**Visit note: planetary science group, Mars lander programme**

The group wants an electric hexacopter for Mars. It rides down with a lander, carries instruments to ground that no rover reaches, and flies again the next day on its own sunlight. They need two a year, one to test and one to fly. The scientists want the test craft early, so nothing may wait for long-lead tooling.

What they need:

- Payload 2.02 kg. It bolts to six M4 threads on a 100 mm circle and looks straight down through a clear 50 mm opening.
- Hover with that payload in air of 0.020 kg/m³, as found in the low basins, with a tenth of the thrust in hand.
- One flight a day: 1 km at 30 m/s plus two minutes of hover, then recharging without the lander.
- Stowed on the lander: inside a 3.0 m circle and 450 mm high. The lander supplies its own launch locks, and 28 V through a two-pole plug that pulls out at lift-off.
- In use: no more than 5.0 m across the rotor tips.
- Craft and payload together: 20 kg at most.
- Launch and entry: 20 g, stowed.
- Touchdown at up to 1.5 m/s with payload.
- Nights of −90 °C, dust and near vacuum on the way. The battery must live through the night.

Price aim: $600,000 a craft, tooling included, payload and qualification excluded.

Our side: a general precision shop with turning, multi-axis milling, sheet metal, welding, routing, grinding and plastic printing. Outside we can call on foundries, moulders, forgers, platers, heat treaters, spring makers, composite tube makers and board assemblers.

**Design reasoning**

**Lift from almost no air**

1. **Design mass.** I carry 15.64 kg empty and 17.66 kg laden. My piece-by-piece estimate is 14.2 kg empty, still to be weighed. Laden weight on Mars: 17.66 × 3.71 = 65.5 N.

2. **Two rotor sizes.** Tips run at 221 m/s, Mach 0.95. Each rotor has two blades of 50 mm thrust-weighted chord. Thrust is density × solidity × disc area × tip speed² × lift coefficient / 6. At a coefficient of 1, a 640 mm radius gives 10.4 N and 750 mm gives 12.2 N.
   - Six at 640 give 62.5 N, too little.
   - Six at 750 overlap, because neighbouring hubs stand 1,460 mm apart.
   - Four at 640 and two opposite ones at 750 give 66 N and leave 70 mm between tips.

3. **Tilt two rotors, not the craft.** Six fixed rotors would pitch the craft nose-down to cruise, and the solar panel on top would then push it down. So the two large rotors swing forward, and the panel is a round wing 1,270 mm across. The large blades reach in to 710 mm from the centre, 75 mm clear of its edge.

4. **Tilt at the arm's root.** A tilt drive at the tip would hang a 156 g gearmotor 1.46 m out. Instead the whole arm turns on a hollow shaft in two 25 mm bearings, and its power and data cables run through the middle. A self-locking worm and a 21:63 spur pair give 2.8 N m. Even 1 kg at the blades' 72 mm offset asks only 0.7 N m in Earth gravity. Gyroscopic loads are to be tested. The worm holds the angle without power.

**Getting 4.4 m into 3 m**

5. **Folding arms.** With fixed arms and blades parked crosswise, the craft needs 2 × √(1,460² + 750²) = 3.28 m. So each arm folds 115° at a hinge 400 mm out. The hubs come in to a radius of 0.99 m and the craft fits 2.7 m. A spring opens each arm, a rotary damper slows it, and a tapered pin wedges the joint shut. A switch on the seated pin blocks the start if a hinge is open.

6. **Folding legs.** With its legs down the craft is 639 mm high. They fold outward by 50°, which leaves 395 mm from umbilical socket to mast top.

**Thrust control with the tips near sonic**

7. **Blade pitch, not rotor speed.** Five per cent more speed makes the tips sonic, so speed can't control thrust. The blades swing 11° each way about 6.5°. A 20 mm servo won't enter the 16 mm bore of the tip tube, so it lies in the main tube. A rod turns a crank under the mast, and a pushrod inside the mast lifts a crosshead linked to both blades. The blades pull back with up to 70 N (estimate). On the 3.8 mm crank that is 0.27 N m, against the servo's 0.8.

8. **Blade roots.** Each grip turns on two needle bearings and a thrust bearing rated at 5 kN static, against a blade pull of about 1.8 kN (estimate). The needles run straight on the yoke's spindles, so the yoke is case-hardened steel.

9. **Direct-drive motors.** Flat outrunners give 1.1 N m, peak 1.6. I estimate laden hover at 0.9 N m on a lift rotor and 1.1 on a tilt rotor for the 14.2 kg craft. At design mass the tilt rotor needs about 1.1 × (65.5/60)^1.5 = 1.25 N m, above its rating. Thin air takes little heat, so stator and post store it. With an estimated 65 W, and the flight of 153 s rounded up to 180: 65 W × 180 s / 80 J/K = 146 K, from −40 to about 105 °C. A thermistor calls a landing at 150 °C.

10. **Blades without moulds.** Two sizes and two hands would need four sets of moulds for 24 blades a year. The ban on long-lead tooling rules that out. Routed foam cores carry epoxy-wetted fabric sleeves, cured on core and spar. The spar is phenolic laminate, bonded and pinned in a 7075 root insert.

**A light frame that must not whirl**

11. **Tubes.** Arms and fixed spars are bought high-modulus carbon tube; legs are high-strength carbon. The rotors turn at 55 and 47 Hz. Beyond their first bending, I estimate the arms' modes start at 66 Hz (lift) and 60 Hz (tilt), to be confirmed by a ground vibration test. Milled 7075 nodes join tubes and struts.

12. **Landing.** Three legs, each with a titanium C-spring bridged by a soft aluminium vee that yields. I size them for 2 m/s.

**Power and warmth**

13. **Battery.** 14 cells × 3.6 V × 4.5 Ah = 227 Wh. Hover at design mass takes about 2.5 kW, so 153 s of flight uses 106 Wh. The charger gives 57.9 V × 1.5 A = 87 W.

14. **Cables.** A power pair and a data bus run through each spar or tilt shaft and the hinge to a driver board in the arm. Ten loose turns pay out as the arm folds or its tip is drawn for service.

**Making, at two craft a year**

- Milled or turned from 7075: hubs, nodes, hinges, grips, bells, motor posts. No dies.
- Turned or milled titanium: masts, the legs' C-springs. Hardened steel: yokes, cranks.
- Laser-cut: deck, floor, wing skins, foam liners. The box walls are also bent.
- Printed PA12: cell holders, servo sleds, gear covers.
- Bought: tubes, bearings, motors, gearmotors, latches, rotary dampers, cells, solar laminate.

**Assembly**

1. Fit the tilt drives to the hub; bond the truss in a jig.
2. Build each rotor drive on its post. Join shoe and crank in the open tip fitting, screw the drive on, and pin the pushrod to the crosshead.
3. Bond tip tube and reducer, slide in the servo sled, and screw the tip into the main tube. Bond the fixed hinge halves into spars and tilt shafts. Pin the arms; fit springs, dampers and latches.
4. Fit the legs and set their stop screws.
5. Hang the box; fit battery, boards, floor and harness; then the walls.
6. Screw on the wing. Bolt in the blades, track them by eccentrics and balance them by washers.

For service, two screws free an arm's tip with its servo and driver. The walls come off to bare the boards.

**Check against the brief**

- **Payload interface:** threads met, six M4 on 100 mm. Clear view met: the floor's opening is 50 mm, under a 56 mm window on a 3 mm ledge; a 50 mm window would leave only 44 mm clear. Room missed: the space beside the cameras and under the harness is only about 112 mm across and 43 mm high, 0.4 litres, which is too tight for 2.02 kg: nearly 5 kg per litre, denser than titanium. The box must become wider as well as deeper, because the stowed height leaves only 55 mm and the floor's foam will take much of that; the group must first name the payload's size.
- **Hover with a tenth in hand:** missed. 66 N against 65.5 N leaves 1%. If the 14.2 kg estimate holds, it is 9%, still just short, and a lift coefficient of 1 is the upper end of what such blades give. Wider blades are the cure, at the cost of more pull on bearings and servos.
- **Flight:** to be tested. At hover power it takes 47% of the pack. At 30 m/s the lift rotors' advancing tips reach Mach 0.95 × 251 / 221 = 1.08, with drag I can't predict. It must be measured on one rotor at 30 m/s before release, in thin, cold carbon dioxide, because in Earth's air the tips would stay well below Mach 1; if it overloads the motor, the wider blades must turn slower. Lift rotors give 42 N and the wing about 6 N (9 Pa × 1.27 m² × 0.5), so laden cruise must keep the tilt rotors about 45° up.
- **Recharging:** 1.2 hours at full output for the flight, 2.6 with the night's 120 Wh of heating; dust and heating to be tested.
- **Stowed:** met, 2.7 m of 3.0 m and 395 mm of 450 mm; the deeper box may take up to 55 mm more.
- **Across tips:** met, 2 × (1.46 + 0.75) = 4.42 m, under 5.0 m.
- **Mass:** met, 17.66 kg of 20 kg. What the new blades, foam and box add must fit in the other 2.3 kg, and the blades must lift it.
- **20 g:** to be tested. Sideways, the cells' 190 N goes into six posts. The lander's locks must hold box, arms, legs and blades; the model has no points for them yet, so the group must say where they grip.
- **Touchdown:** to be tested, above all with sideways drift. The vees yield on landing, so the number of landings they last must be measured too.
- **Battery at night:** missed on these numbers. Through 0.17 m² of 6 mm foam at about 0.02 W/m·K, the 10 W heater holds under 20 K. Twelve hours of that already take 120 Wh, over half the pack, so it needs much thicker foam, and some on the floor, which has none; more heat is no cure.
- **Lander's plug:** the floor carries a two-pole breakaway socket for the 28 V; pull-out to be tested.
- **Cold, dust and vacuum:** to be tested.
- **No long-lead tooling:** met for the made pieces; no made piece needs a mould or a die. The makers of motors, tubes and solar laminate must still be asked about theirs.
- **Price:** not costed; parts and hours must be added up against the $600,000 before anything is ordered. Bought tubes and mould-free blades serve it.

Two more trade-offs: blades turned fully forward reach 195 mm below the feet, so the craft must land with them up. Tilted forward on the ground they would throw splinters at the test crew, so the controls block their start unless both tilt encoders read up, and hold them up unless the altimeter shows more than 2 m, in landing too. Swinging them up takes 90° / 16° a second = 5.6 s, but at 1.5 m/s the craft sinks 2 m in 1.3 s, so the controls keep it above 2 m until both encoders read up. This interlock must pass a trial with the blades off before any powered run with them on. And no counterweights relieve the pitch servos.

The model that follows doesn't yet have the wider blades, the thicker foam or the wider and deeper box. All three must be in before the craft is released for flight.

design.py (build123d, millimetres) builds the pieces and their assembly, and ends with product, the parts list, where each made piece names the folder of its shop programs. Its other words: bodies: what moves as one, the first standing still; joins: how the copies of a body hold; joints: a tree, each at 0 in the pose drawn; stops: copies that meet at the end of a range; loops: pins that close a linkage; couples: gears, screws, belts and cables; springs: their two ends; cables: drawn only; order: each copy with the way it comes from, and how far; show: about six seconds of the product at work; yearly: how many are made in a year; spec: the ratings, loads, sizes and flows of such a product; drives: what moves each axis; tools: tool points with their payload; balances: it walks, flies, swims or balances; tolerances: datums, sizes and fits that matter, by piece. Part 1 of 4:

FILE: design.py
"""Compound tilt-rotor: four lift rotors, two tilt rotors, a round solar wing, in cruise."""

from dataclasses import dataclass
from math import acos, asin, atan2, cos, degrees, dist, hypot, pi, radians, sin, sqrt, tan

from build123d import *


# ---------------------------------------------------------------- layout
ARM_Z = 750
HUB_R = 1460  # centre to rotor shaft
ARMS = range(6)  # arm k points 60 k degrees from +x
TILT = {1: 90, 4: -90}  # the tilt arms, turned about their own axes so that both rotors pull toward 330 degrees
LIFT_ARMS = [k for k in ARMS if k not in TILT]
LEG_ARMS = [1, 3, 5]
HAND = [-1, -1, 1, -1, 1, 1]  # 1 turns counter-clockwise, so that the torques cancel. All blades have one outline; twist and set give the hand
BLADE_HEADING = 60
GLUE = 0.1  # bond line
PLAY = 0.04  # running fits, on the diameter
PRESS = 0.01  # seats of ball bearings, on the diameter
PIN_FIT = 0.02  # hardened dowels of 5 and 6 mm are pressed into holes this much smaller, small dowels bonded into holes this much larger
LEAD = 0.4  # lead-in chamfers
# Every screw and nut is set with medium thread-locker
# Bonded aluminium is anodised and primed, and the adhesive is a cryogenic urethane that stays flexible
# Stator, magnet ring and tip fitting are bonded with an epoxy that holds to 177 C, on a tip tube of 180 C resin
CLOCK_PIN = 3  # a flush dowel through each bonded tube joint clocks it and backs up the bond
CLOCK_HOLE = CLOCK_PIN + PIN_FIT

# ---------------------------------------------------------------- blades
LIFT_R, TILT_R = 640, 750
BLADE_Z = 72  # arm axis to blade axis
PITCH_MID, PITCH_SWING = 6.5, 11  # at three quarters radius, on rotors of either hand
PITCH_DRAWN = [1, -3, 3, 1, 3, 3]
LIFT_RPM, TILT_RPM = 3300, 2820  # tips at 221 m/s, Mach 0.95 on Mars
# The thrust-weighted chord is 50, the solidity 0.050 and 0.042. At a lift coefficient of 1 the six rotors give 66 N in air of 0.020 kg/m3, against
# a weight on Mars of 53 N (14.2 kg), or 60 N laden. It is a craft for the low basins: laden it needs 0.018 kg/m3, and 0.016 empty.
# Laden hover takes 0.9 N m on a lift rotor and 1.1 N m on a tilt rotor, 2.2 kW from the pack.
# Evenly spaced sections from root to tip: bulged edge and straight edge from the pitch axis, the core's thickness, and camber in thousandths of the chord
BLADE_ROWS = [(20, 20, 6.1, 0), (40, 24, 6.1, 0), (52, 27, 6.1, 0), (52, 29, 6.1, 0), (47.5, 31, 5.6, 6), (43.5, 32, 4.8, 17), (40.5, 33, 4.2, 28),
              (38.5, 33, 3.8, 36), (37, 33, 3.4, 40), (35.5, 32.5, 3.1, 40), (34, 32, 2.8, 40), (32.5, 31, 2.5, 40), (30.5, 30, 2.3, 40),
              (28, 28.5, 2.1, 40), (25, 27, 1.9, 40), (21.5, 24.5, 1.7, 38), (17, 21.5, 1.5, 32), (11, 16, 1.2, 20), (1, 7, 0.8, 0)]
ROOT_X, FLAT_ROWS, TWIST = 64, 3, -0.5  # where the aerofoil starts; it is flat over the spar, and from there twists so many degrees a section
ROOT_PITCH = PITCH_MID - 10 * TWIST  # of the spar in its grip
EDGE_LAND, BLADE_SKIN = 0.6, 0.25  # two plies of 120 g/m2; the core's edges are blunt
TANG_X, TANG_W, TANG_T, TANG_PIN_X, TANG_PIN_D, SPAR_TIP = 49, 16, 6, 56, 4, (155, 0, 3)
FORK_GAP = TANG_T + 0.3  # takes the thickest plate, and the bond

# ---------------------------------------------------------------- rotor head, x along a blade
YOKE_D, YOKE_L, YOKE_H, YOKE_PIN_D = 15, 18, 11, 3
SPINDLE_D, SPINDLE_X, SPINDLE_ROOT, SPINDLE_WASHER_T = 8, 33, 0.5, 1.2
NEEDLE_D, NEEDLE_L, SEALED_NEEDLE_L = 12, 8, 10  # HK0808, and inboard HK0810-RS
NEEDLE_SEAT = NEEDLE_D - 0.04  # a drawn cup in light alloy
THRUST_D, THRUST_L = 16, 5  # F8-16M: 5 kN static, against a blade's pull of 1.8 kN
GRIP_D, GRIP_X0, GRIP_X1 = 20, 9.2, 47
THRUST_X = SPINDLE_X - THRUST_L
SEALED_NEEDLE_X, NEEDLE_X = GRIP_X0 + LEAD, THRUST_X - NEEDLE_L - 0.2
HORN_R, HORN_T, HORN_COLLAR_R = 16, 8, 11
PLUG_X, BLADE_BOLT_X, BALANCE_WASHER = 37.5, 42.5, (10, 1)
LINK_L, LINK_W, LINK_T, LINK_PIN_D = 18.5, 8, 5.8, 4
ECCENTRIC_D, ECCENTRIC_L, THROW = 5.5, 6, 0.4  # trims a blade's pitch by 1.4 degrees each way
ECCENTRIC_HEAD, ECCENTRIC_FLATS = (9, 2), 7
CROSSHEAD_Z, CROSSHEAD_T, CROSSHEAD_R, CROSS_PIN_D = BLADE_Z - LINK_L, 6, 14, 2
MAST_D, MAST_Z0, MAST_BORE, STUB_D = 10, 14, 5.3, 8
GUIDE_D, GUIDE_L, GUIDE_BUSH, GUIDE_LEAD, GUIDE_PLAY = 14.4, 15.5, (12, 6), 0.3, 0.03  # the crosshead's sleeve; its play is 0.35 degrees of pitch at 20 C, 0.23 at -50 C
PUSHROD_D, PUSHROD_JOURNAL, PUSHROD_SHOULDER = 5, 4, 9.2  # the blades pull toward flat pitch with up to 70 N
SHOE_D, SHOE_LOW, SHOE_HIGH, SHOE_FLAT, SHOE_SLOT_X = 14, -4.5, 10.5, 5.8, 2.2
SHOE_BORE, SHOE_FLOOR, SHOE_GROOVE = 7.5, 2.7, (9.6, 0.6)
CRANK_D, CRANK_T, CRANK_R, CRANK_PIN_D = 12, 3, 3.8, 4
CRANK_X, CRANK_PIN_X = -SHOE_FLAT - 0.2, -SHOE_SLOT_X - 0.2
CRANK_BEARING, CRANK_SPACER = (6, 13, 5), 4  # 686
CRANK_SHOULDER = CRANK_X - CRANK_T - 0.5
CRANK_END = CRANK_SHOULDER - 2 * CRANK_BEARING[2] - CRANK_SPACER - 4
SLIDE = HORN_R * sin(radians(PITCH_SWING))  # half the crosshead's stroke

# ---------------------------------------------------------------- rotor motor, z along the shaft
FOOT_D, FITTING_H, FITTING_FLANGE, FITTING_FLOOR, PILOT_H = 34, 18, 2.5, 1, 3.5
NOSE_D, NOSE_X, BODY_X = 17.5, -41, -19
FITTING_TOP = FITTING_H / 2
MOTOR_PCD, FLANGE_T, NECK_D = 28.5, 4, 22
MAST_BEARING = (MAST_D, 19, 5)  # 6800 C3
MAST_SEAT, POST_LAND = MAST_BEARING[1] + 0.03, 16.5  # the seats stay free at -90 C
POST_GROOVE, POST_RING_BORE = (19.8, 0.8), 17.2  # a snap ring keeps the lower bearing on its shoulder
WAVE_SPRING = dict(outside=18.8, inside=16, strip=0.3, fitted=1.6, waves=3)  # 2.6 high when free; the upper bearing floats on its 30 N
PUSHROD_BEARING = (PUSHROD_JOURNAL, 9, 4)  # 684
LOWER_BEARING_Z, UPPER_BEARING_Z, POST_TOP = 18.2, 32.5, 37.5
STATOR_D, STATOR_BORE, STATOR_Z, STATOR_H, COIL_H = 72, 50, 34.5, 8, 1.5  # 17 kPa of shear in the air gap at 1.1 N m, 25 kPa at the peak of 1.6
CARRIER_T, COLLAR_D, LEAD_TAB_X = 1.5, 57, -20.5
RING_D, RING_H, MAGNET_Z = 78, 9, STATOR_Z - 0.5
BELL_D, BELL_HUB_D, BELL_PCD, SKIRT_Z, BELL_Z, BELL_TOP = 80, 32, 23, 41, 42.5, 46.5
BELL_SPOKES, BELL_SPOKE_W, BELL_SPOKE_T = 6, 5, 2
MAST_FLANGE_D, MAST_FLANGE_T, SPACER_D = 29, 3, 12.6
KEY_D, KEY_L, RING_KEY_R, STATOR_KEY_R = 2, 5, 38, 26.3  # dowels in the notches of magnet ring and stator
LOCKNUT_H = 4

# ---------------------------------------------------------------- arms, x outward; the tubes are bought carbon
MAIN_TUBE, TIP_TUBE, SPAR_TUBE = (30, 29), (18, 16), (25, 23)
RING_TUBE, STRUT_TUBE, LEG_TUBE = (10, 8), (8, 6), (10, 8)
ARM_LAYUP = "high-modulus fibre, a third of it at 45 degrees, E 220 GPa, G 30 GPa"
LEG_LAYUP = "high-strength fibre, four fifths of it lengthwise, E 120 GPa, 1200 MPa in bending"  # the tubes are the landing's main springs
TAPER_X0, TAPER_X1 = -185, -168  # the reducer's cone, from the rotor shaft
TIP_SOCKET, MAIN_SOCKET, REDUCER_BORE = 27, 42, 24
REDUCER_X = TAPER_X0 - MAIN_SOCKET
TIP_TUBE_X = TAPER_X1 - TIP_SOCKET
ARM_SCREW_X, ARM_SCREW_ANGLES = TIP_TUBE_X - 3, (-135, -45)  # two screws underneath free the tip, with servo and driver
SLED_SCREW_X, SLED_SCREW_ANGLES, SLED_SCREW_R = REDUCER_X + 8, (-120, -60), 13.8  # two more, under the main tube, free the sled
REDUCER_WAIST = (26, SLED_SCREW_X + 4, ARM_SCREW_X - 4)  # diameter, start and end
REDUCER_PIN_X, FITTING_PIN_X = TAPER_X0 - 4.5, NOSE_X - TIP_SOCKET / 2
SERVO_X, SERVO_D, SERVO_L, SERVO_SHAFT, SERVO_BOSS, SERVO_PCD = -250, 20, 64, 4, 8, 16
SLED_PLATE, SLED_END, SLED_D, PITCH_SENSOR = 3, -586, MAIN_TUBE[1] - 0.6, (11, 12, 2.2)
ROD_D, COUPLING_D, COUPLING_X, COUPLING_L = 4, 10, SERVO_X + SLED_PLATE + PITCH_SENSOR[2] + 0.5, 16
COUPLING_SCREWS, SHAFT_FLAT = (4, 12), 1.5  # servo shaft and rod have the same flat
ROD_PIN_D, ROD_PIN_X = 2, CRANK_END + 2.5
DRIVER_X, DRIVER_Z, DRIVER_L, DRIVER_W = -460, -5, 240, 22
DRIVER_HOLE, DRIVER_SLOTS, DRIVER_SLOT = (-20, 2), [(-100, 0), (100, 0)], (6.2, 3.2)  # at -90 C the sled has shrunk 1.2 more than the board at the far slot
DRIVER_SLEEVE, DRIVER_SLEEVE_L = (3, 2.3), 1.7  # the screws in the slots seat on sleeves, and leave the board free to slide
BOARD_T = 1.6

# ---------------------------------------------------------------- fold hinge, from its butt faces
HINGE_R, PIVOT_Y, FOLD = 400, -22, 115
HINGE_Y0, HINGE_Y1, HINGE_H, EAR_T, KNUCKLE_R = -13, 27, 34, 6, 8
CLEVIS_L, LUG_L, CLEVIS_SPIGOT, CABLE_BORE, PIN_D = 20, 16, 34, 20, 6
MAIN_TUBE_L = HUB_R + TAPER_X0 - HINGE_R - LUG_L
BUSH_D, CLEVIS_PIN_X, LUG_PIN_X = 8, -CLEVIS_L - CLEVIS_SPIGOT / 2, LUG_L + MAIN_SOCKET / 2
LATCH_AT, TONGUE_Y, TONGUE_Z, TONGUE_X, RAMP_X, RAMP = (-8, 20), 13, 1.3, -28, -12.5, 27
LATCH_PIN, LATCH_THREAD, LATCH_TAPER, LATCH_TAPER_L = 5, 17, 6, 7  # index plunger M10x1, its pin tapered 6 degrees a side
# The pin seats on one flank, 2.5 short of its stroke, and wedges the butt faces shut: it takes up 0.26 of slack or 0.16 of excess, against 0.15 and 0.1 that can arise.
LATCH_STROKE, LATCH_TRAVEL, LATCH_BUSH_L, LATCH_WEDGE, LATCH_HEAD = 8, 5.5, 6, 0.3, 6
SWITCH_Z, SWITCH_L = LATCH_TRAVEL + 2.6, 17  # screwed down on the seated pin until it trips, then one turn more, and locked
LINER, LINER_BACK = (CABLE_BORE - GLUE, CABLE_BORE - 2), 0.3  # plastic tube round the cables, set back from the butt faces
DAMPER_D, DAMPER_L, DAMPER_SCREW_X, DAMPER_ANGLE = 16, 25, -15.5, -75
ARM_SPRING = dict(wire=2.5, radius=18.75, turns=8.25, pitch=2.85, legs=(5, 46), bend=5)  # 0.8 N m on the arm at the latch; folded, 1.5 N m and 1050 MPa in the wire
ARM_SPRING_FREE, LEG_SPRING_FREE = 120, 70  # how far the springs are wound up when arms and legs stand open
ARM_SPRING_Z, ARM_SPRING_RISE = -HINGE_H / 2 - 2.5, ARM_SPRING["turns"] * ARM_SPRING["pitch"]
ARBOR_Y = PIVOT_Y + 7  # off the pivot, so that the coil clears the disc when an arm is tilted
ARBOR_D, ARBOR_WALL, ARBOR_L, ARBOR_FLOOR, ARBOR_EAR, ARBOR_SCREW = 33, 1, 34, 2, (4, 3), (-11.3, -20)
PEG_D, PEG_DEPTH, ARM_PEG_L, ARM_PEG, LUG_UNDER = 6, 7, 16, (5, 19.5), 0.5 - HINGE_H / 2

# ---------------------------------------------------------------- truss and tilt drives
CENTRE_FLAT, CENTRE_WALL, CENTRE_H, SPAR_ANGLES = 50, 10, 42, (60, 120, 240, 300)
LIGHTENING_D, LIGHTENING_Y = 6, 20  # a hole each side of a spar's socket
NODE_R, NODE_T, NODE_TOP, NODE_BOTTOM, NODE_W = 250, 18, 37.5, -30, 58
NODE_X = NODE_R - NODE_T
RING_Z, RING_START, RING_FACE = 28, 10, 24
STRUT_ENTRY, STRUT_SOCKET, STRUT_START, SPOT_FACE = (NODE_X, 21, -21), 12, 6.5, (10, 3)
CONE_R, CONE_D, CONE_H, CONE_CROSSING = 98, 44, 18, 4
SPAR_X0, SPAR_X1 = CENTRE_FLAT - CENTRE_WALL + 1, HINGE_R - CLEVIS_L
TILT_BEARING = (SPAR_TUBE[0], 37, 7)  # 6805
SPAR_PIN_X = CENTRE_FLAT - 4.5
TILT_SEAT, TILT_FLOAT = TILT_BEARING[1] + 0.05, 0.5  # the seats stay free at -90 C; the outer bearing floats each way as the shaft shrinks
TILT_SHAFT_D, TILT_JOURNAL, BEARING_SHOULDER_D = 27, TILT_BEARING[0] - 0.03, 34  # the inner rings are bonded on the thin shaft
OUTER_BEARING_X, INNER_BEARING_X = NODE_R - 11, CENTRE_FLAT - TILT_BEARING[2]
MODULE, WHEEL_TEETH, PINION_TEETH, BACKLASH = 1, 63, 21, 0.08
GEAR_CENTRES = MODULE * (WHEEL_TEETH + PINION_TEETH) / 2
WHEEL_X, WHEEL_T, WHEEL_L, WHEEL_PIN_X, WHEEL_PIN_D = 8.5, 6, 23, 19, 4  # from the hub's face
PINION_X, PINION_HUB, PINION_T = 3.3, 5, 6.7
PLATE_T, STOP_R, STOP_D, STOP_L = 3, 20, 5, 16
PLATE_SCREWS = [(u, v) for u in (-23, 23) for v in (-14, 14)]
PLATE_PINS, PLATE_PIN_D = [(-23, 0), (23, 0)], 3
WORM_BOX, WORM_END, WORM_CAN, WORM_SHAFT, WORM_OUT, WORM_FLAT, WORM_BOSS = (46, 32, 25), 14.5, (24.4, 31), 6, 14, 2.5, 10
WORM_SCREWS = [(u, v) for u in (-25, 8) for v in (-9, 9)]
COVER_GAP, COVER_WALL, COVER_H, COVER_LUG, COVER_SCREWS = 1, 1.2, 14.2, 3, [(20, -GEAR_CENTRES), (-30, 27)]

# ---------------------------------------------------------------- legs
FOOT_R, FOOT_Z, ANKLE_Z, SPLAY = 508, -555, -523, 30
PAD_D, PAD_T, PAD_BOSS = 38, 7, 12
ANKLE_D, ANKLE_BEND, ANKLE_BARE, ANKLE_SOCKET = 7.94, 20, 7, 20  # 5/16 inch rod
LEG_PIVOT_Z, LEG_FOLD, BRACKET_BASE = -49, 50, 8
LEG_PIVOT_R = FOOT_R - (LEG_PIVOT_Z - ANKLE_Z) * tan(radians(SPLAY))
LEG_L = (LEG_PIVOT_Z - ANKLE_Z) / cos(radians(SPLAY))
BRACKET_TOP = NODE_BOTTOM - LEG_PIVOT_Z
BRACKET_UNDER, BRACKET_X, THIN_EAR = BRACKET_TOP - BRACKET_BASE, (-8, 26), 5
BRACKET_SCREWS = (NODE_X + 4.5, NODE_R - 4.5)
FLEXURE_W, FAN_R, THICK_EAR, JAW_H = 14, 26, 12, 6.5
EAR_Z = FLEXURE_W / 2 + 0.1
# The latch pin lies half in the fan's rim and half in the bracket's jaw, as a key, and carries the landing without bending.
LEG_LATCH_R, LEG_LATCH_ANGLE, LEG_LATCH_BOSS, LEG_LATCH_FLOOR = FAN_R + 0.1, -150, 9.5, 1
LEG_LATCH_D, LEG_LATCH_L, LEG_LATCH_PIN, LEG_LATCH_TRAVEL = 12, 24, 6, 6  # index plunger with a plain body
LEG_STOP_X, LEG_STOP_L, LEG_STOP_BOSS, FAN_TOP = -20, 12, 4.5, BRACKET_UNDER - 1  # the stop screw is set until the latch pin drops in freely; the fan could swing 2.4 degrees further
BOW_X, BOW_R, BOW_T, STRIP_SCREWS = 50, 13, 5, 18.5  # sized for a laden touchdown at 2 m/s
LEG_SOCKET_X, FLEXURE_END, LEG_SOCKET_D = 74, 104, 13
STRIP_T, STRIP_W, STRIP_L, STRIP_BEND, STRIP_ANGLE, STRIP_FLAT = 2, 14, 45, 2, 60, 7  # it yields from about 30 N a foot
LEG_SPRING = dict(wire=2, radius=7, turns=8.3, pitch=2.1, legs=(15.3, 21))  # 0.5 N m at the latch
LEG_SPRING_Z, LEG_SPRING_ANGLE, LEG_PIVOT_L, LEG_PEG_L, SHIM = 13.2, 102, 40, 25, (18, 1)
LEG_PEG, SLEEVE_L = (16, -LEG_SPRING["radius"] - LEG_SPRING["wire"] / 2 - PEG_D / 2), LEG_PIVOT_L - 2 * EAR_Z - THIN_EAR - SHIM[1] - 0.1

# ---------------------------------------------------------------- disc
DISC_R, SKIN_T, CORE_T, RIM_WALL = 635, 0.1, 10, 0.5
DISC_T = CORE_T + 2 * SKIN_T
SKIN_R = DISC_R - CORE_T / 2
ARRAY_R, ARRAY_T = 622, 0.2
INSERT_R, INSERT_D, ANTENNA_D, ARRAY_LEAD = NODE_X + 4.5, 14, 40, (-26, 15)
VENT_RINGS, VENT_D = (150, 350, 550), 1

# ---------------------------------------------------------------- box
BOX_FLAT, BOX_TOP, BOX_BOTTOM = 122, -110, -303
WALL_T, WALL_BEND, DECK_T, POST_AF = 0.5, 0.6, 1.5, 8
DECK_FLAT = BOX_FLAT - WALL_T
POST_R = (DECK_FLAT - POST_AF / 2) / cos(pi / 6)
FRAME_T, FRAME_RING, SPOKE_W, PAYLOAD_PCD, WINDOW_D = 5, (112, 88), 7.5, 100, 56  # the payload's face: six M4 on a 100 circle; the window's ledge leaves 50 clear
POST_Z = DECK_T + FRAME_T
POST_L = BOX_TOP - BOX_BOTTOM - DECK_T - POST_Z
WALL_SCREWS = {1: (22, 170), -1: (29, 177)}  # heights at the right and left end of each face, staggered where two faces meet on a post
FOAM_T, FOAM_W = 6, 110
GROMMET_D, GROMMET_BORE, ARMING_AT, ARMING_D = 56, 48, (108, 0), 16
UMBILICAL_R, UMBILICAL_ANGLE, UMBILICAL_EYE = 88, 120, 26  # the socket looks down through a spoke and the floor, so that lift-off draws the lander's plug
CELL_D, CELL_L, CELL_PITCH, CELL_Z = 21.4, 70, 23, -223  # 21700
CELL_COLUMNS, CELL_ROWS = 7, 2
HOLDER_T, HOLDER_Z, HOLDER_FLAT, HOLDER_RIB, STRAP_T, STRAP_W, STRAP_TAB = 6, 2.5, 91, 6, 0.5, 19, 5
PACK_SIZE = [(count - 1) * CELL_PITCH + STRAP_W for count in (CELL_COLUMNS, CELL_ROWS)]
PACK_LEADS, PACK_COVER_T = {"-": (-79.5, -7), "+": (-79.5, 16)}, 0.5
HANGERS = [(x, y) for x in (-34, 34) for y in (-66, 66)]
FORK_W, FORK_PLAY, HOLDER_LEVELS = 16, 0.2, (HOLDER_Z, CELL_L - HOLDER_Z - HOLDER_T)
HANGER_L = BOX_TOP - DECK_T - CELL_Z - HOLDER_Z - HOLDER_T
BOARD_FLAT, BOARD_W, BOARD_H, COMPUTER_H = 94, 84, 80, 66
BOARD_HOLES = [(u, v * ((CELL_L - HOLDER_T) / 2 - HOLDER_Z)) for u in (-37, 37) for v in (-1, 1)]
BOARD_ANGLES = {"Battery board": 210, "Power board": 150, "Flight board": 90, "Navigation board": 270, "Radio board": 30}
FACES = {**BOARD_ANGLES, "Vision computer": 330}
CAMERAS, CAMERA_SCREWS, LENS_D = [(70, -35), (70, 35)], [(-10, -10), (10, 10)], 14
EDGE, TERMINAL_Y, TERMINAL_H = BOARD_H / 2, 31, 6
WELL, LUG_WAY, GUARD_WALL, GUARD_H, GUARD_END, GUARD_COVER_T = 12.6, 8, 1.6, 14, EDGE + 4, 1.5  # round 10 mm terminal blocks, their solder lands and 8 AWG ring lugs
CHARGER_R, CHARGER_ANGLE, CHARGER_SIZE, STANDOFF = 89, 210, (80, 46), (5.5, 10)
CHARGER_HOLES = [(u, v) for u in (-32, 32) for v in (-18.5, 18.5)]
ARM_PLACES = (-19.5, -32.5, 32.5, 19.5, 6.5, -6.5)  # along the flight board's edge
SOCKETS = {  # the mouth of each socket on its board, or the middle of a screw terminal, and the angle at which it faces
    "Driver board": {"supply": (-DRIVER_L / 2, 0, 180), "bus": (-92, 5, 180), "servo": (-26, -5.3, 0), "Hall": (-8, 4.8, 0), "motor": (DRIVER_L / 2, 0, 0)},
    "Battery board": {"pack +": (-25, TERMINAL_Y, 90), "pack -": (-5, TERMINAL_Y, 90), "power +": (-27.5, -TERMINAL_Y, -90), "power -": (-13.5, -TERMINAL_Y, -90),
                      "upper taps": (10, EDGE, 90), "charger": (22, EDGE, 90), "arming": (32, EDGE, 90),
                      "lower taps": (0, -EDGE, -90), "heater": (14, -EDGE, -90), "data": (26, -EDGE, -90)},
    "Power board": {**{f"arm {k + 1}": (x, EDGE, 90) for k, x in zip(ARMS, (-5, -15, -25, 25, 15, 5))}, "power +": (26, -TERMINAL_Y, -90), "power -": (12, -TERMINAL_Y, -90),
                    "flight": (-25, -EDGE, -90), "navigation": (-13, -EDGE, -90), "payload": (-2, -EDGE, -90)},
    "Flight board": {**{f"{name} {k + 1}": (x + aside, EDGE, 90) for k, x in zip(ARMS, ARM_PLACES) for name, aside in (("arm", -3), ("switch", 3.5))},
                     "supply": (26, -EDGE, -90), "battery": (11, -EDGE, -90), "navigation": (-2, -EDGE, -90), "payload": (-12, -EDGE, -90), "radio": (-24, -EDGE, -90)},
    "Navigation board": {"motor 1": (-7, EDGE, 90), "motor 2": (7, EDGE, 90), "encoder 1": (22, EDGE, 90), "encoder 2": (-22, EDGE, 90),
                         "supply": (-27, -EDGE, -90), "altimeter": (-15, -EDGE, -90), "flight": (-3, -EDGE, -90), "computer": (14, -EDGE, -90)},
    "Radio board": {"antenna": (0, EDGE, 90), "flight": (20, -EDGE, -90)},
    "Charger board": {"array": (CHARGER_SIZE[0] / 2, 6, 0), "lander": (CHARGER_SIZE[0] / 2, -6, 0), "battery": (-CHARGER_SIZE[0] / 2, 6, 180)},
    "Vision computer": {name: (x, -COMPUTER_H / 2, -90) for name, x in (("navigation", -22), ("camera 2", 20), ("camera 1", -2))}}
SOCKET_PEGS = (5.14, 9.15)  # from the mouth of a Micro-Fit and of a Mega-Fit socket
ALTIMETER_AT, ALTIMETER_LENSES, ALTIMETER_SCREWS = (0, 80), [(-11, 0), (11, 0)], [(-24, 0), (24, 0)]

UP, DOWN, OUT, IN, LEFT, RIGHT = (0, 0, 1), (0, 0, -1), (1, 0, 0), (-1, 0, 0), (0, 1, 0), (0, -1, 0)
ON_BASE = (Align.CENTER, Align.CENTER, Align.MIN)
COARSE = {2: 0.4, 2.5: 0.45, 3: 0.5, 4: 0.7, 5: 0.8, 6: 1}


# ================================================================ sketches and holes
def polar(radius, angle):
    return radius * cos(radians(angle)), radius * sin(radians(angle))


def circle_of(radius, count, first=0):
    return [polar(radius, first + 360 * k / count) for k in range(count)]


def wrap(*circles, plane=Plane.XY):
    """The outline of a belt laid counter-clockwise round circles (x, y, r): a negative r is hollow, 0 a sharp corner."""
    runs = []
    for (x0, y0, r0), (x1, y1, r1) in zip(circles, circles[1:] + circles[:1]):
        way = atan2(y1 - y0, x1 - x0) + asin((r0 - r1) / hypot(x1 - x0, y1 - y0))
        runs.append(((x0 + r0 * sin(way), y0 - r0 * cos(way)), (x1 + r1 * sin(way), y1 - r1 * cos(way)), (cos(way), sin(way))))
    with BuildSketch(plane) as sketch:
        with BuildLine():
            for (start, end, way), following, circle in zip(runs, runs[1:] + runs[:1], circles[1:] + circles[:1]):
                Line(start, end)
                if circle[2]:
                    TangentArc(end, following[0], tangent=way)
        make_face()
    return sketch.sketch


def outline(*corners, plane=Plane.XY):
    """A counter-clockwise polygon whose corners (x, y, r) are rounded."""
    circles = []
    for before, (x, y, r), after in zip(corners[-1:] + corners[:-1], corners, corners[1:] + corners[:1]):
        a, b = (Vector(p[0] - x, p[1] - y).normalized() for p in (before, after))
        centre = Vector(x, y) + (a + b).normalized() * (r / sin(acos(a.dot(b)) / 2))
        circles.append((centre.X, centre.Y, r if b.cross(a).Z > 0 else -r))
    return wrap(*circles, plane=plane)


def hexagon(flat, radius):
    return outline(*[(x, y, radius) for x, y in circle_of(flat / cos(pi / 6), 6)])


def half_section(*corners, plane=Plane.XZ):
    """A round piece's half section, from corners (diameter, height) or (diameter, height, chamfer)."""
    spots, points = [Vector(c[0] / 2, c[1]) for c in corners], []
    for k, (corner, spot) in enumerate(zip(corners, spots)):
        neighbours = (spots[k - 1], spots[(k + 1) % len(spots)])
        points += [spot + (n - spot).normalized() * corner[2] for n in neighbours] if len(corner) > 2 else [spot]
    with BuildSketch(plane) as sketch:
        with BuildLine():
            Polyline(*points, close=True)
        make_face()
    return sketch.sketch


ALONG_X = Plane(origin=(0, 0, 0), x_dir=LEFT, z_dir=DOWN)  # a half section whose heights run along x


@dataclass
class Bore:
    """A drilled hole. tap: length of thread, d being its size; sink: diameter of a 90 degree countersink."""
    at: tuple
    along: tuple
    d: float
    depth: float
    tap: float = 0
    pitch: float = 0
    ream: bool = False
    sink: float = 0

    @property
    def drill(self):
        return round(self.d - (self.pitch or COARSE[self.d]) if self.tap else round(self.d * 20 - 2) / 20 if self.ream else self.d, 2)


def drill(holes):
    """Cuts holes, with their drills' points, into the part that is being built."""
    for hole in holes:
        mouth = [(hole.sink, 0), (hole.d, (hole.sink - hole.d) / 2)] if hole.sink else [(hole.d, 0)]
        thread = [(hole.d, hole.tap), (hole.drill, hole.tap)] if 0 < hole.tap < hole.depth else []
        end = hole.drill if thread else hole.d
        frame = Plane(origin=hole.at, z_dir=hole.along)
        section = half_section((0, 0), *mouth, *thread, (end, hole.depth), (0, hole.depth + 0.3 * end), plane=Plane(frame.origin, frame.x_dir, -frame.y_dir))
        revolve(section, Axis(hole.at, hole.along), mode=Mode.SUBTRACT)


def gear(teeth, plane):
    """Involute teeth of 20 degrees, the first on +x."""
    pitch = MODULE * teeth / 2
    base, tip, root = pitch * cos(radians(20)), pitch + MODULE, pitch - 1.25 * MODULE
    involute = lambda r: degrees(tan(acos(base / r)) - acos(base / r))
    half = lambda r: degrees((pi * MODULE / 2 - BACKLASH) / (2 * pitch)) + involute(pitch) - involute(max(r, base))
    radii = (root, pitch - 0.3 * MODULE, tip)
    with BuildSketch(plane) as sketch:
        with BuildLine():
            for middle in (360 * k / teeth for k in range(teeth)):
                rising, falling = ([polar(r, middle + side * half(r)) for r in radii] for side in (-1, 1))
                ThreePointArc(*rising)
                Line(rising[-1], falling[-1])
                ThreePointArc(*falling[::-1])
                Line(falling[0], polar(root, middle + 360 / teeth - half(root)))
        make_face()
    return sketch.sketch


# ================================================================ blades
FULLNESS, ARCH = (0, 2, 0, 2, 0), (0, 1, 4 / 3, 1, 0)  # Bezier heights across the chord, for the thickness and for the camber


def aerofoil(radius, hand, skin=0):
    """A cambered plate, sharpened alike at both edges, that thickens toward the root. skin: how far it stands out round the core."""
    with BuildPart() as part:
        for i, (bulge, straight, thick, camber) in enumerate(BLADE_ROWS):
            chord, slope = bulge + straight + 2 * skin, hand * tan(radians(TWIST * max(0, i - FLAT_ROWS)))
            across = [bulge + skin - chord * k / 4 for k in range(5)]
            upper, lower = ([(y, y * slope + arch * camber * (bulge + straight) / 1000 + side * (skin + (EDGE_LAND + full * (thick - EDGE_LAND)) / 2))
                             for y, full, arch in zip(across, FULLNESS, ARCH)] for side in (1, -1))
            with BuildSketch(Plane.YZ.offset(ROOT_X + (radius - BLADE_SKIN + skin - ROOT_X) * i / (len(BLADE_ROWS) - 1))):
                with BuildLine():
                    Bezier(*upper)
                    Line(upper[-1], lower[-1])
                    Bezier(*lower[::-1])
                    Line(lower[0], upper[0])
                make_face()
        loft()
    return part.part


def blade_skin(radius, hand):
    """Braided carbon sleeves, drawn over core and spar, wetted with epoxy and cured: 27 g on a lift blade, 32 g on a tilt blade. Painted blades are paired
    by static moment."""
    with BuildPart() as part:
        add(aerofoil(radius, hand, BLADE_SKIN))
        add(aerofoil(radius, hand), mode=Mode.SUBTRACT)
    return part.part


def spar_plan():
    half, end = TANG_W / 2, TANG_X + GLUE + 1
    return wrap((end, 1 - half, 1), (ROOT_X - 1, -half, 0), SPAR_TIP, (ROOT_X - 1, half, 0), (end, half - 1, 1))


def blade_core(radius, hand):
    """Rigid foam, notched for the spar"""
    with BuildPart() as part:
        add(aerofoil(radius, hand))
        extrude(spar_plan(), TANG_T, both=True, mode=Mode.SUBTRACT)
    return part.part


BLADE_HOLES = [Bore((TANG_PIN_X, 0, TANG_T), DOWN, TANG_PIN_D + 0.1, TANG_T + 1)]


def cut_blade_spar():
    with BuildPart() as part:
        extrude(spar_plan(), TANG_T)
    return part.part


def make_blade_spar():
    """Bonded to the skin above and below, over 2000 mm2."""
    with BuildPart() as part:
        add(cut_blade_spar())
        drill(BLADE_HOLES)
    return part.part


def make_lift_blade_ccw():
    return blade_skin(LIFT_R, 1)


def make_lift_blade_cw():
    return blade_skin(LIFT_R, -1)


def make_tilt_blade_ccw():
    return blade_skin(TILT_R, 1)


def make_tilt_blade_cw():
    return blade_skin(TILT_R, -1)


def make_lift_core_ccw():
    return blade_core(LIFT_R, 1)


def make_lift_core_cw():
    return blade_core(LIFT_R, -1)


def make_tilt_core_ccw():
    return blade_core(TILT_R, 1)


def make_tilt_core_cw():
    return blade_core(TILT_R, -1)


def root_insert_holes(hand):
    """The blade bolt's hole sets the spar at its pitch, one way for each hand."""
    return [*radial_holes(BLADE_BOLT_X, [-hand * ROOT_PITCH], GRIP_D, 3.1, GRIP_D), Bore((TANG_PIN_X, 0, GRIP_D / 2), DOWN, TANG_PIN_D, GRIP_D, ream=True)]


def turned_root_insert():
    plug = THRUST_D - PLAY
    with BuildPart() as part:
        revolve(half_section((0, PLUG_X), (plug, PLUG_X, LEAD), (plug, GRIP_X1), (GRIP_D, GRIP_X1), (GRIP_D, TANG_X), (THRUST_D, ROOT_X - GLUE), (0, ROOT_X - GLUE), plane=ALONG_X), Axis.X)
    return part.part


def root_insert(hand):
    with BuildPart() as part:
        add(turned_root_insert())
        with Locations((TANG_X, 0, 0)):
            Box(ROOT_X, GRIP_D + 2, FORK_GAP, align=(Align.MIN, Align.CENTER, Align.CENTER), mode=Mode.SUBTRACT)
        drill(root_insert_holes(hand))
    return part.part


def make_root_insert_ccw():
    return root_insert(1)


def make_root_insert_cw():
    return root_insert(-1)


# ================================================================ rotor head
GRIP_HOLES = [Bore((GRIP_X1, -HORN_R, 0), IN, 3, HORN_T + 2, tap=HORN_T + 2),
              Bore((BLADE_BOLT_X, GRIP_D / 2, 0), RIGHT, 3.1, 4), Bore((BLADE_BOLT_X, -6, 0), RIGHT, 3, 6.8, tap=6)]


def make_grip():
    """The torque tube: needle bearings inboard, thrust bearing and root insert outboard, and the pitch horn."""
    with BuildPart() as part:
        extrude(wrap((0, 0, HORN_COLLAR_R), (-HORN_R, 0, LINK_W / 2), plane=Plane.YZ.offset(GRIP_X1)), -HORN_T)
        with Locations((GRIP_X1, GRIP_D / 2, 0)):
            Box(HORN_T, 2, GRIP_D, align=(Align.MAX, Align.MIN, Align.CENTER), mode=Mode.SUBTRACT)  # seat of the blade bolt
        revolve(half_section((0, GRIP_X0), (GRIP_D, GRIP_X0, LEAD), (GRIP_D, GRIP_X1 - HORN_T), (0, GRIP_X1 - HORN_T), plane=ALONG_X), Axis.X)
        revolve(half_section((0, GRIP_X0), (NEEDLE_SEAT + 2 * LEAD, GRIP_X0), (NEEDLE_SEAT, GRIP_X0 + LEAD), (NEEDLE_SEAT, THRUST_X), (THRUST_D, THRUST_X),
                             (THRUST_D, GRIP_X1 - LEAD), (THRUST_D + 2 * LEAD, GRIP_X1), (0, GRIP_X1), plane=ALONG_X), Axis.X, mode=Mode.SUBTRACT)
        drill(GRIP_HOLES)
    return part.part


YOKE_HOLES = [Bore((0, 0, YOKE_H / 2), DOWN, STUB_D, YOKE_H + 1, ream=True), Bore((0, YOKE_D / 2, 0), RIGHT, YOKE_PIN_D, YOKE_D + 1, ream=True)]
SPINDLE_HOLES = [Bore((side * SPINDLE_X, 0, 0), (-side, 0, 0), 5, 11.5, tap=10.2) for side in (1, -1)]


def turned_yoke(stock=0):
    """stock: what is left on the spindles' diameter for grinding."""
    spindle = SPINDLE_D - 0.02 + stock
    half = [(0, SPINDLE_X), (spindle, SPINDLE_X, 0.2), (spindle, YOKE_L / 2, SPINDLE_ROOT), (YOKE_D, YOKE_L / 2, 0.5)]
    with BuildPart() as part:
        revolve(half_section(*half, *[(c[0], -c[1], *c[2:]) for c in half[::-1]], plane=ALONG_X), Axis.X)
    return part.part


def make_yoke():
    with BuildPart() as part:
        add(turned_yoke())
        Box(2 * SPINDLE_X, YOKE_D, YOKE_H, mode=Mode.INTERSECT)
        drill(YOKE_HOLES + SPINDLE_HOLES)
    return part.part


LINK_HOLES = [Bore((x, 0, LINK_T), DOWN, d, LINK_T + 1, ream=True) for x, d in ((0, ECCENTRIC_D), (LINK_L, LINK_PIN_D + 0.05))]


def make_pitch_link():
    with BuildPart() as part:
        extrude(wrap((0, 0, ECCENTRIC_HEAD[0] / 2), (LINK_L, 0, LINK_W / 2)), LINK_T)
        drill(LINK_HOLES)
    return part.part


ECCENTRIC_TOP = ECCENTRIC_L + ECCENTRIC_HEAD[1]
ECCENTRIC_HOLES = [Bore((THROW, 0, ECCENTRIC_TOP), DOWN, 3.1, ECCENTRIC_TOP + 0.5)]


def turned_tracking_eccentric():
    d, head = ECCENTRIC_D - PLAY, ECCENTRIC_HEAD[0]
    with BuildPart() as part:
        revolve(half_section((0, 0), (d, 0, 0.3), (d, ECCENTRIC_L), (head, ECCENTRIC_L), (head, ECCENTRIC_TOP), (0, ECCENTRIC_TOP)), Axis.Z)
    return part.part


def make_tracking_eccentric():
    """The link's lower pivot. It is turned until both blades run in one track, and its screw then clamps it to the crosshead."""
    with BuildPart() as part:
        add(turned_tracking_eccentric())
        Box(2 * ECCENTRIC_HEAD[0], ECCENTRIC_FLATS, ECCENTRIC_TOP, align=ON_BASE, mode=Mode.INTERSECT)
        drill(ECCENTRIC_HOLES)
    return part.part


CROSSHEAD_HOLES = [Bore((0, 0, GUIDE_L / 2), DOWN, GUIDE_BUSH[0], GUIDE_L + 1, ream=True),
                   *[Bore((side * x, side * y, CROSSHEAD_T / 2), DOWN, d, CROSSHEAD_T + 1) for x, y, d in ((17, -5, 14), (31, -10, 8)) for side in (1, -1)],
                   *[Bore((side * GRIP_X1, side * (THROW - HORN_R), 0), (-side, 0, 0), 3, 8, tap=7) for side in (1, -1)],
                   *[Bore((0, side * (CROSSHEAD_R + 1), 0), (0, -side, 0), CROSS_PIN_D + PIN_FIT, 12, ream=True) for side in (1, -1)]]


def make_crosshead():
    """Its sleeve runs on the mast in two PTFE-lined bushes, and fills the room between the yoke and a well in the bell."""
    end = [(GRIP_X1 - 10, -HORN_R - 2, 2), (GRIP_X1 - 1, -HORN_R - 3, 1), (GRIP_X1 - 1, -HORN_R + 4, 1)]
    with BuildPart() as part:
        extrude(wrap(*end, (0, 0, CROSSHEAD_R), *[(-x, -y, r) for x, y, r in end], (0, 0, CROSSHEAD_R)), CROSSHEAD_T / 2, both=True)
        Cylinder(GUIDE_D / 2, GUIDE_L)
        drill(CROSSHEAD_HOLES)
        chamfer([part.faces().sort_by(Axis.Z)[end].inner_wires()[0].edge() for end in (0, -1)], GUIDE_LEAD)
    return part.part


YOKE_SEAT, YOKE_TOP, MAST_TOP = BLADE_Z - YOKE_H / 2, BLADE_Z + YOKE_H / 2, BLADE_Z + 12
MAST_THREADS = [(MAST_D, 0.75, MAST_Z0, LOWER_BEARING_Z + 1.2), (6, 1, YOKE_TOP - 0.6, MAST_TOP)]
MAST_RELIEF = (4.6, YOKE_TOP - 1.8, YOKE_TOP - 0.2)
MAST_SLOT = (2 * SLIDE + CROSS_PIN_D + 0.3, CROSS_PIN_D + 0.1)
MAST_HOLES = [*[Bore((x, y, BELL_Z), DOWN, 3, MAST_FLANGE_T + 1.5, tap=MAST_FLANGE_T + 1.5) for x, y in circle_of(BELL_PCD / 2, 3)],
              Bore((0, STUB_D / 2, BLADE_Z), RIGHT, YOKE_PIN_D + 0.1, STUB_D + 1)]
MAST_WAY = Bore((0, 0, MAST_Z0), UP, MAST_BORE, 46.5)


def turned_mast():
    slide, stub, under, (core, low, high) = MAST_D - GUIDE_PLAY, STUB_D - 0.02, BELL_Z - MAST_FLANGE_T, MAST_RELIEF
    with BuildPart() as part:
        revolve(half_section((0, MAST_Z0), (MAST_D, MAST_Z0, 0.5), (MAST_D, POST_TOP), (SPACER_D, POST_TOP), (SPACER_D, under), (MAST_FLANGE_D, under), (MAST_FLANGE_D, BELL_Z, 0.3),
                             (slide, BELL_Z), (slide, YOKE_SEAT), (stub, YOKE_SEAT), (stub, low, LEAD), (core, low), (core, high), (6, high),
                             (6, MAST_TOP, 0.6), (0, MAST_TOP)), Axis.Z)
    return part.part


def make_mast():
    with BuildPart() as part:
        add(turned_mast())
        with BuildSketch(Plane.XZ):
            with Locations((0, CROSSHEAD_Z)):
                SlotOverall(*MAST_SLOT, rotation=90)
        extrude(amount=MAST_D, both=True, mode=Mode.SUBTRACT)
        drill([MAST_WAY] + MAST_HOLES)
    return part.part


PUSHROD_SEAT = PUSHROD_SHOULDER - PUSHROD_BEARING[2]
PUSHROD_THREAD = (3, 0.5, PUSHROD_SEAT - 2, PUSHROD_SEAT + 0.2)
PUSHROD_HOLES = [Bore((0, PUSHROD_D / 2, CROSSHEAD_Z), RIGHT, CROSS_PIN_D + PIN_FIT, PUSHROD_D + 1, ream=True)]


def turned_pushrod():
    (d, _, end, _), journal, step = PUSHROD_THREAD, PUSHROD_JOURNAL - 0.01, PUSHROD_SEAT + 1.2
    with BuildPart() as part:
        revolve(half_section((0, end), (d, end, 0.3), (d, step), (journal, step, 0.2), (journal, PUSHROD_SHOULDER),
                             (PUSHROD_D, PUSHROD_SHOULDER), (PUSHROD_D, CROSSHEAD_Z + 3, LEAD), (0, CROSSHEAD_Z + 3)), Axis.Z)
    return part.part


def make_pushrod():
    with BuildPart() as part:
        add(turned_pushrod())
        drill(PUSHROD_HOLES)
    return part.part


def turned_shoe():
    d, seat, (groove, width) = SHOE_D - 1.5 * PLAY, PUSHROD_BEARING[1] - PRESS, SHOE_GROOVE
    with BuildPart() as part:
        revolve(half_section((0, SHOE_LOW), (d, SHOE_LOW, LEAD), (d, SHOE_HIGH, LEAD), (seat, SHOE_HIGH, 0.2), (seat, PUSHROD_SHOULDER + width), (groove, PUSHROD_SHOULDER + width),
                             (groove, PUSHROD_SHOULDER), (seat, PUSHROD_SHOULDER), (seat, PUSHROD_SEAT), (SHOE_BORE, PUSHROD_SEAT), (SHOE_BORE, SHOE_FLOOR), (0, SHOE_FLOOR)), Axis.Z)
    return part.part


def make_shoe():
    """Slides in the tip fitting's hard-anodised bore on vacuum grease, guided over twice the offset of the crank's pin, which runs in its slot."""
    with BuildPart() as part:
        add(turned_shoe())
        for x, height in ((SHOE_FLAT, 3 * SHOE_HIGH), (SHOE_SLOT_X, CRANK_PIN_D + 0.05)):
            with Locations((-x, 0, 0)):
                Box(SHOE_D, SHOE_D, height, align=(Align.MAX, Align.CENTER, Align.CENTER), mode=Mode.SUBTRACT)
    return part.part


CRANK_SOCKET, CRANK_PIN_HOLES = 8, [Bore((ROD_PIN_X, 0, CRANK_BEARING[0] / 2), DOWN, ROD_PIN_D, CRANK_BEARING[0] + 1, ream=True)]


def turned_crank(front=CRANK_PIN_X):
    """front: the end of the disc, from which the pin is cut."""
    journal, back, floor = CRANK_BEARING[0] - 0.02, CRANK_X - CRANK_T, CRANK_END + CRANK_SOCKET
    with BuildPart() as part:
        revolve(half_section((0, floor + 0.3 * ROD_D), (ROD_D, floor), (ROD_D, CRANK_END), (journal, CRANK_END, 0.3), (journal, CRANK_SHOULDER), (8, CRANK_SHOULDER), (8, back),
                             (CRANK_D, back), (CRANK_D, front), (0, front), plane=ALONG_X), Axis.X)
    return part.part


def make_crank():
    """Runs in two ball bearings; its pin is in one piece with it."""
    with BuildPart() as part:
        add(turned_crank(CRANK_X))
        with BuildSketch(Plane.YZ.offset(CRANK_X)):
            with Locations((CRANK_R, 0)):
                Circle(CRANK_PIN_D / 2)
        extrude(amount=CRANK_PIN_X - CRANK_X)
        chamfer(part.faces().sort_by(Axis.X)[-1].edges(), 0.3)
        drill(CRANK_PIN_HOLES)
    return part.part

ROD_X0, ROD_X1, ROD_FLAT_L = COUPLING_X + COUPLING_L / 2, CRANK_END + CRANK_SOCKET - 1, 9
ROD_HOLES = [Bore((ROD_PIN_X, 0, ROD_D / 2), DOWN, ROD_PIN_D, ROD_D + 1, ream=True)]


def make_torque_rod():
    with BuildPart() as part:
        with BuildSketch(Plane.YZ.offset(ROD_X0)):
            Circle(ROD_D / 2)
        extrude(amount=ROD_X1 - ROD_X0)
        with Locations((ROD_X0, 0, SHAFT_FLAT)):
            Box(2 * ROD_FLAT_L, ROD_D, ROD_D, align=ON_BASE, mode=Mode.SUBTRACT)
        drill(ROD_HOLES)
    return part.part


COUPLING_HOLES = [Bore((COUPLING_X + x, 0, COUPLING_D / 2), DOWN, 3, COUPLING_D + 1.5, tap=COUPLING_D + 1.5) for x in COUPLING_SCREWS]


def turned_coupling():
    end = COUPLING_X + COUPLING_L
    with BuildPart() as part:
        revolve(half_section((ROD_D, COUPLING_X), (COUPLING_D, COUPLING_X, 0.3), (COUPLING_D, end, 0.3), (ROD_D, end, 2 * LEAD), plane=ALONG_X), Axis.X)
    return part.part


def make_coupling():
    with BuildPart() as part:
        add(turned_coupling())
        drill(COUPLING_HOLES)
    return part.part


# ================================================================ rotor motor
MOTOR_SCREWS = circle_of(MOTOR_PCD / 2, 3)
SHELF_Z, FLANGE_TOP, CARRIER_Z, STATOR_TOP = LOWER_BEARING_Z + MAST_BEARING[2], FITTING_TOP + FLANGE_T, POST_TOP - CARRIER_T, STATOR_Z + STATOR_H
WAVE_SPRING_Z, STATOR_SEAT = UPPER_BEARING_Z - WAVE_SPRING["fitted"], STATOR_BORE - GLUE
POST_HOLES = [*[Bore((x, y, FITTING_TOP), UP, 3, FLANGE_T + 1.5, tap=FLANGE_T + 1.5) for x, y in MOTOR_SCREWS],
              Bore((STATOR_KEY_R, 0, STATOR_TOP + CARRIER_T), DOWN, KEY_D, CARRIER_T + 1, ream=True),
              *[Bore((x, y, POST_TOP), DOWN, 10, CARRIER_T + 0.5) for x, y in circle_of(17.3, 6, 30)]]


def turned_motor_post():
    seat, groove, ring, top, dish = MAST_SEAT, POST_GROOVE[0], LOWER_BEARING_Z - POST_GROOVE[1], STATOR_TOP + CARRIER_T, STATOR_BORE - 2 * CARRIER_T
    with BuildPart() as part:
        revolve(half_section((seat, FITTING_TOP, LEAD), (FOOT_D, FITTING_TOP), (FOOT_D, FLANGE_TOP), (NECK_D, FLANGE_TOP), (NECK_D, CARRIER_Z), (STATOR_SEAT, CARRIER_Z, LEAD),
                             (STATOR_SEAT, STATOR_TOP), (COLLAR_D, STATOR_TOP), (COLLAR_D, top), (dish, top), (dish, POST_TOP), (seat, POST_TOP, LEAD),
                             (seat, WAVE_SPRING_Z), (POST_LAND, WAVE_SPRING_Z), (POST_LAND, SHELF_Z), (seat, SHELF_Z),
                             (seat, LOWER_BEARING_Z), (groove, LOWER_BEARING_Z), (groove, ring), (seat, ring)), Axis.Z)
    return part.part


def make_motor_post():
    """A slim tube for the mast's bearings, under a dish that carries the stator. The thin air takes little heat, so stator and post store it, 80 J/K:
    the design flight of 3 minutes at 1.1 N m (50 W) warms them from -40 to 75 C, and the winding's thermistor calls a landing at 150 C."""
    with BuildPart() as part:
        add(turned_motor_post())
        drill(POST_HOLES)
    return part.part


def make_bearing_spacer():
    """Of titanium like the mast, so that the locknut stays tight in the cold."""
    with BuildPart() as part:
        revolve(half_section((MAST_D + 0.1, SHELF_Z), (SPACER_D, SHELF_Z), (SPACER_D, UPPER_BEARING_Z), (MAST_D + 0.1, UPPER_BEARING_Z)), Axis.Z)
    return part.part


RING_TOP, RING_KEYS, BELL_WELL, BELL_EDGE = MAGNET_Z + RING_H, circle_of(RING_KEY_R, 2), GUIDE_D + 0.6, 0.6
BELL_HOLES = [*[Bore((x, y, BELL_TOP), DOWN, 3.2, BELL_TOP - BELL_Z + 0.5, sink=6.8) for x, y in circle_of(BELL_PCD / 2, 3)],
              *[Bore((x, y, BELL_TOP), DOWN, KEY_D, BELL_TOP - RING_TOP + 1, ream=True) for x, y in RING_KEYS]]


def make_bell():
    """The motor's rotor: an open, flat wheel, piloted on the mast's flange. Its rim shrinks onto the magnet ring in the cold, and two dowels carry the torque."""
    seat, pilot, spokes = RING_D + GLUE, MAST_FLANGE_D + PLAY, BELL_TOP - BELL_SPOKE_T
    with BuildPart() as part:
        revolve(half_section((BELL_WELL, BELL_Z), (pilot, BELL_Z), (pilot, SKIRT_Z, 0.3), (BELL_HUB_D, SKIRT_Z), (BELL_HUB_D, spokes), (STATOR_D, spokes), (STATOR_D, RING_TOP),
                             (seat, RING_TOP), (seat, SKIRT_Z, 0.3), (BELL_D, SKIRT_Z), (BELL_D, BELL_TOP, BELL_EDGE), (BELL_WELL, BELL_TOP)), Axis.Z)
        with BuildSketch(Plane.XY.offset(spokes)) as windows:
            Circle(STATOR_D / 2 - 0.5)
            Circle(BELL_HUB_D / 2 + 0.5, mode=Mode.SUBTRACT)
            with PolarLocations(0, BELL_SPOKES):
                Rectangle(BELL_D, BELL_SPOKE_W, align=(Align.MIN, Align.CENTER), mode=Mode.SUBTRACT)
            fillet(windows.vertices(), 3.5)
        extrude(amount=BELL_SPOKE_T, mode=Mode.SUBTRACT)
        drill(BELL_HOLES)
    return part.part


FITTING_END, LEAD_SLOT, CRANK_SEAT, PILOT_D = NOSE_X - TIP_SOCKET, (-38, -27, 11), CRANK_BEARING[1] + 0.02, MAST_SEAT - PLAY
MOTOR_SCREW_Z, SHOE_WAY_Z = FITTING_TOP - FITTING_FLANGE, FITTING_FLOOR - FITTING_TOP
FITTING_HOLES = [*[Bore((x, y, FITTING_TOP), DOWN, 3.2, FITTING_FLANGE + 0.5) for x, y in MOTOR_SCREWS], Bore((FITTING_END, 0, 0), OUT, CRANK_D + 0.3, -FITTING_END - 3.2),
                 Bore((FITTING_PIN_X, 0, GLUE - TIP_TUBE[1] / 2), UP, CLOCK_HOLE, 3, ream=True)]


def make_tip_fitting():
    """An elbow no thicker than the tip tube: a spigot for the tube, the shoe's guide, and the motor's face, with a pilot and three M3."""
    half, spigot, top = FITTING_TOP, TIP_TUBE[1] - 2 * GLUE, FITTING_TOP + PILOT_H
    waist = -sqrt((FOOT_D / 2 + 6) ** 2 - (half + 6) ** 2) - 0.1
    with BuildPart() as part:
        extrude(wrap((0, 0, half), (BODY_X, half, 0), (BODY_X, -half, 0)), FITTING_TOP, both=True)
        extrude(wrap((0, 0, FOOT_D / 2), (waist, half + 6, -6), (BODY_X, half, 0), (BODY_X, -half, 0), (waist, -half - 6, -6), plane=Plane.XY.offset(MOTOR_SCREW_Z)), FITTING_FLANGE)
        revolve(half_section((0, FITTING_END), (spigot, FITTING_END, LEAD), (spigot, NOSE_X), (NOSE_D, NOSE_X), (NOSE_D, BODY_X), (0, BODY_X), plane=ALONG_X), Axis.X)
        revolve(half_section((0, FITTING_TOP), (PILOT_D, FITTING_TOP), (PILOT_D, top, LEAD), (0, top)), Axis.Z)
        revolve(half_section((0, SHOE_WAY_Z), (SHOE_D, SHOE_WAY_Z), (SHOE_D, top - LEAD), (SHOE_D + 2 * LEAD, top), (0, top)), Axis.Z, mode=Mode.SUBTRACT)
        revolve(half_section((0, FITTING_END), (CRANK_SEAT + 2 * LEAD, FITTING_END), (CRANK_SEAT, FITTING_END + LEAD), (CRANK_SEAT, CRANK_SHOULDER), (0, CRANK_SHOULDER), plane=ALONG_X), Axis.X, mode=Mode.SUBTRACT)
        with BuildSketch(Plane.XY.offset(2)):
            with Locations(((LEAD_SLOT[0] + LEAD_SLOT[1]) / 2, 0)):
                RectangleRounded(LEAD_SLOT[1] - LEAD_SLOT[0], LEAD_SLOT[2], 2.5)
        extrude(amount=FITTING_TOP, mode=Mode.SUBTRACT)  # the motor's leads rise here, and are sealed in with silicone
        drill(FITTING_HOLES)
    return part.part


# ================================================================ arm
def radial_holes(x, angles, outside, d, depth, **more):
    return [Bore((x, *polar(outside / 2, angle)), (0, *polar(-1, angle)), d, depth, **more) for angle in angles]


def clock_hole(x, outside, depth, angle=90):
    return radial_holes(x, [angle], outside, CLOCK_HOLE, depth, ream=True)


REDUCER_SPIGOT, REDUCER_LAND = MAIN_TUBE[1] - 0.1, TIP_TUBE_X - 6
REDUCER_HOLES = [*radial_holes(ARM_SCREW_X, ARM_SCREW_ANGLES, REDUCER_SPIGOT, 3, 8, tap=7.5), *radial_holes(SLED_SCREW_X, SLED_SCREW_ANGLES, REDUCER_SPIGOT, 3, 4, tap=3.5),
                 *clock_hole(REDUCER_PIN_X, REDUCER_SPIGOT, 6.5)]


def turned_reducer():
    spigot, socket, (waist, start, end) = REDUCER_SPIGOT, TIP_TUBE[0] + 2 * GLUE, REDUCER_WAIST
    with BuildPart() as part:
        revolve(half_section((REDUCER_BORE, REDUCER_X, LEAD), (spigot, REDUCER_X, LEAD), (spigot, start), (waist, start), (waist, end), (spigot, end),
                             (spigot, TAPER_X0), (MAIN_TUBE[0], TAPER_X0), (MAIN_TUBE[0], TAPER_X0 + 3), (20, TAPER_X1),
                             (socket, TAPER_X1, 0.3), (socket, TIP_TUBE_X), (TIP_TUBE[1], TIP_TUBE_X), (TIP_TUBE[1], REDUCER_LAND), (REDUCER_BORE, REDUCER_LAND - 5), plane=ALONG_X), Axis.X)
    return part.part


def make_reducer():
    with BuildPart() as part:
        add(turned_reducer())
        drill(REDUCER_HOLES)
    return part.part


SERVO_SCREWS = circle_of(SERVO_PCD / 2, 2)
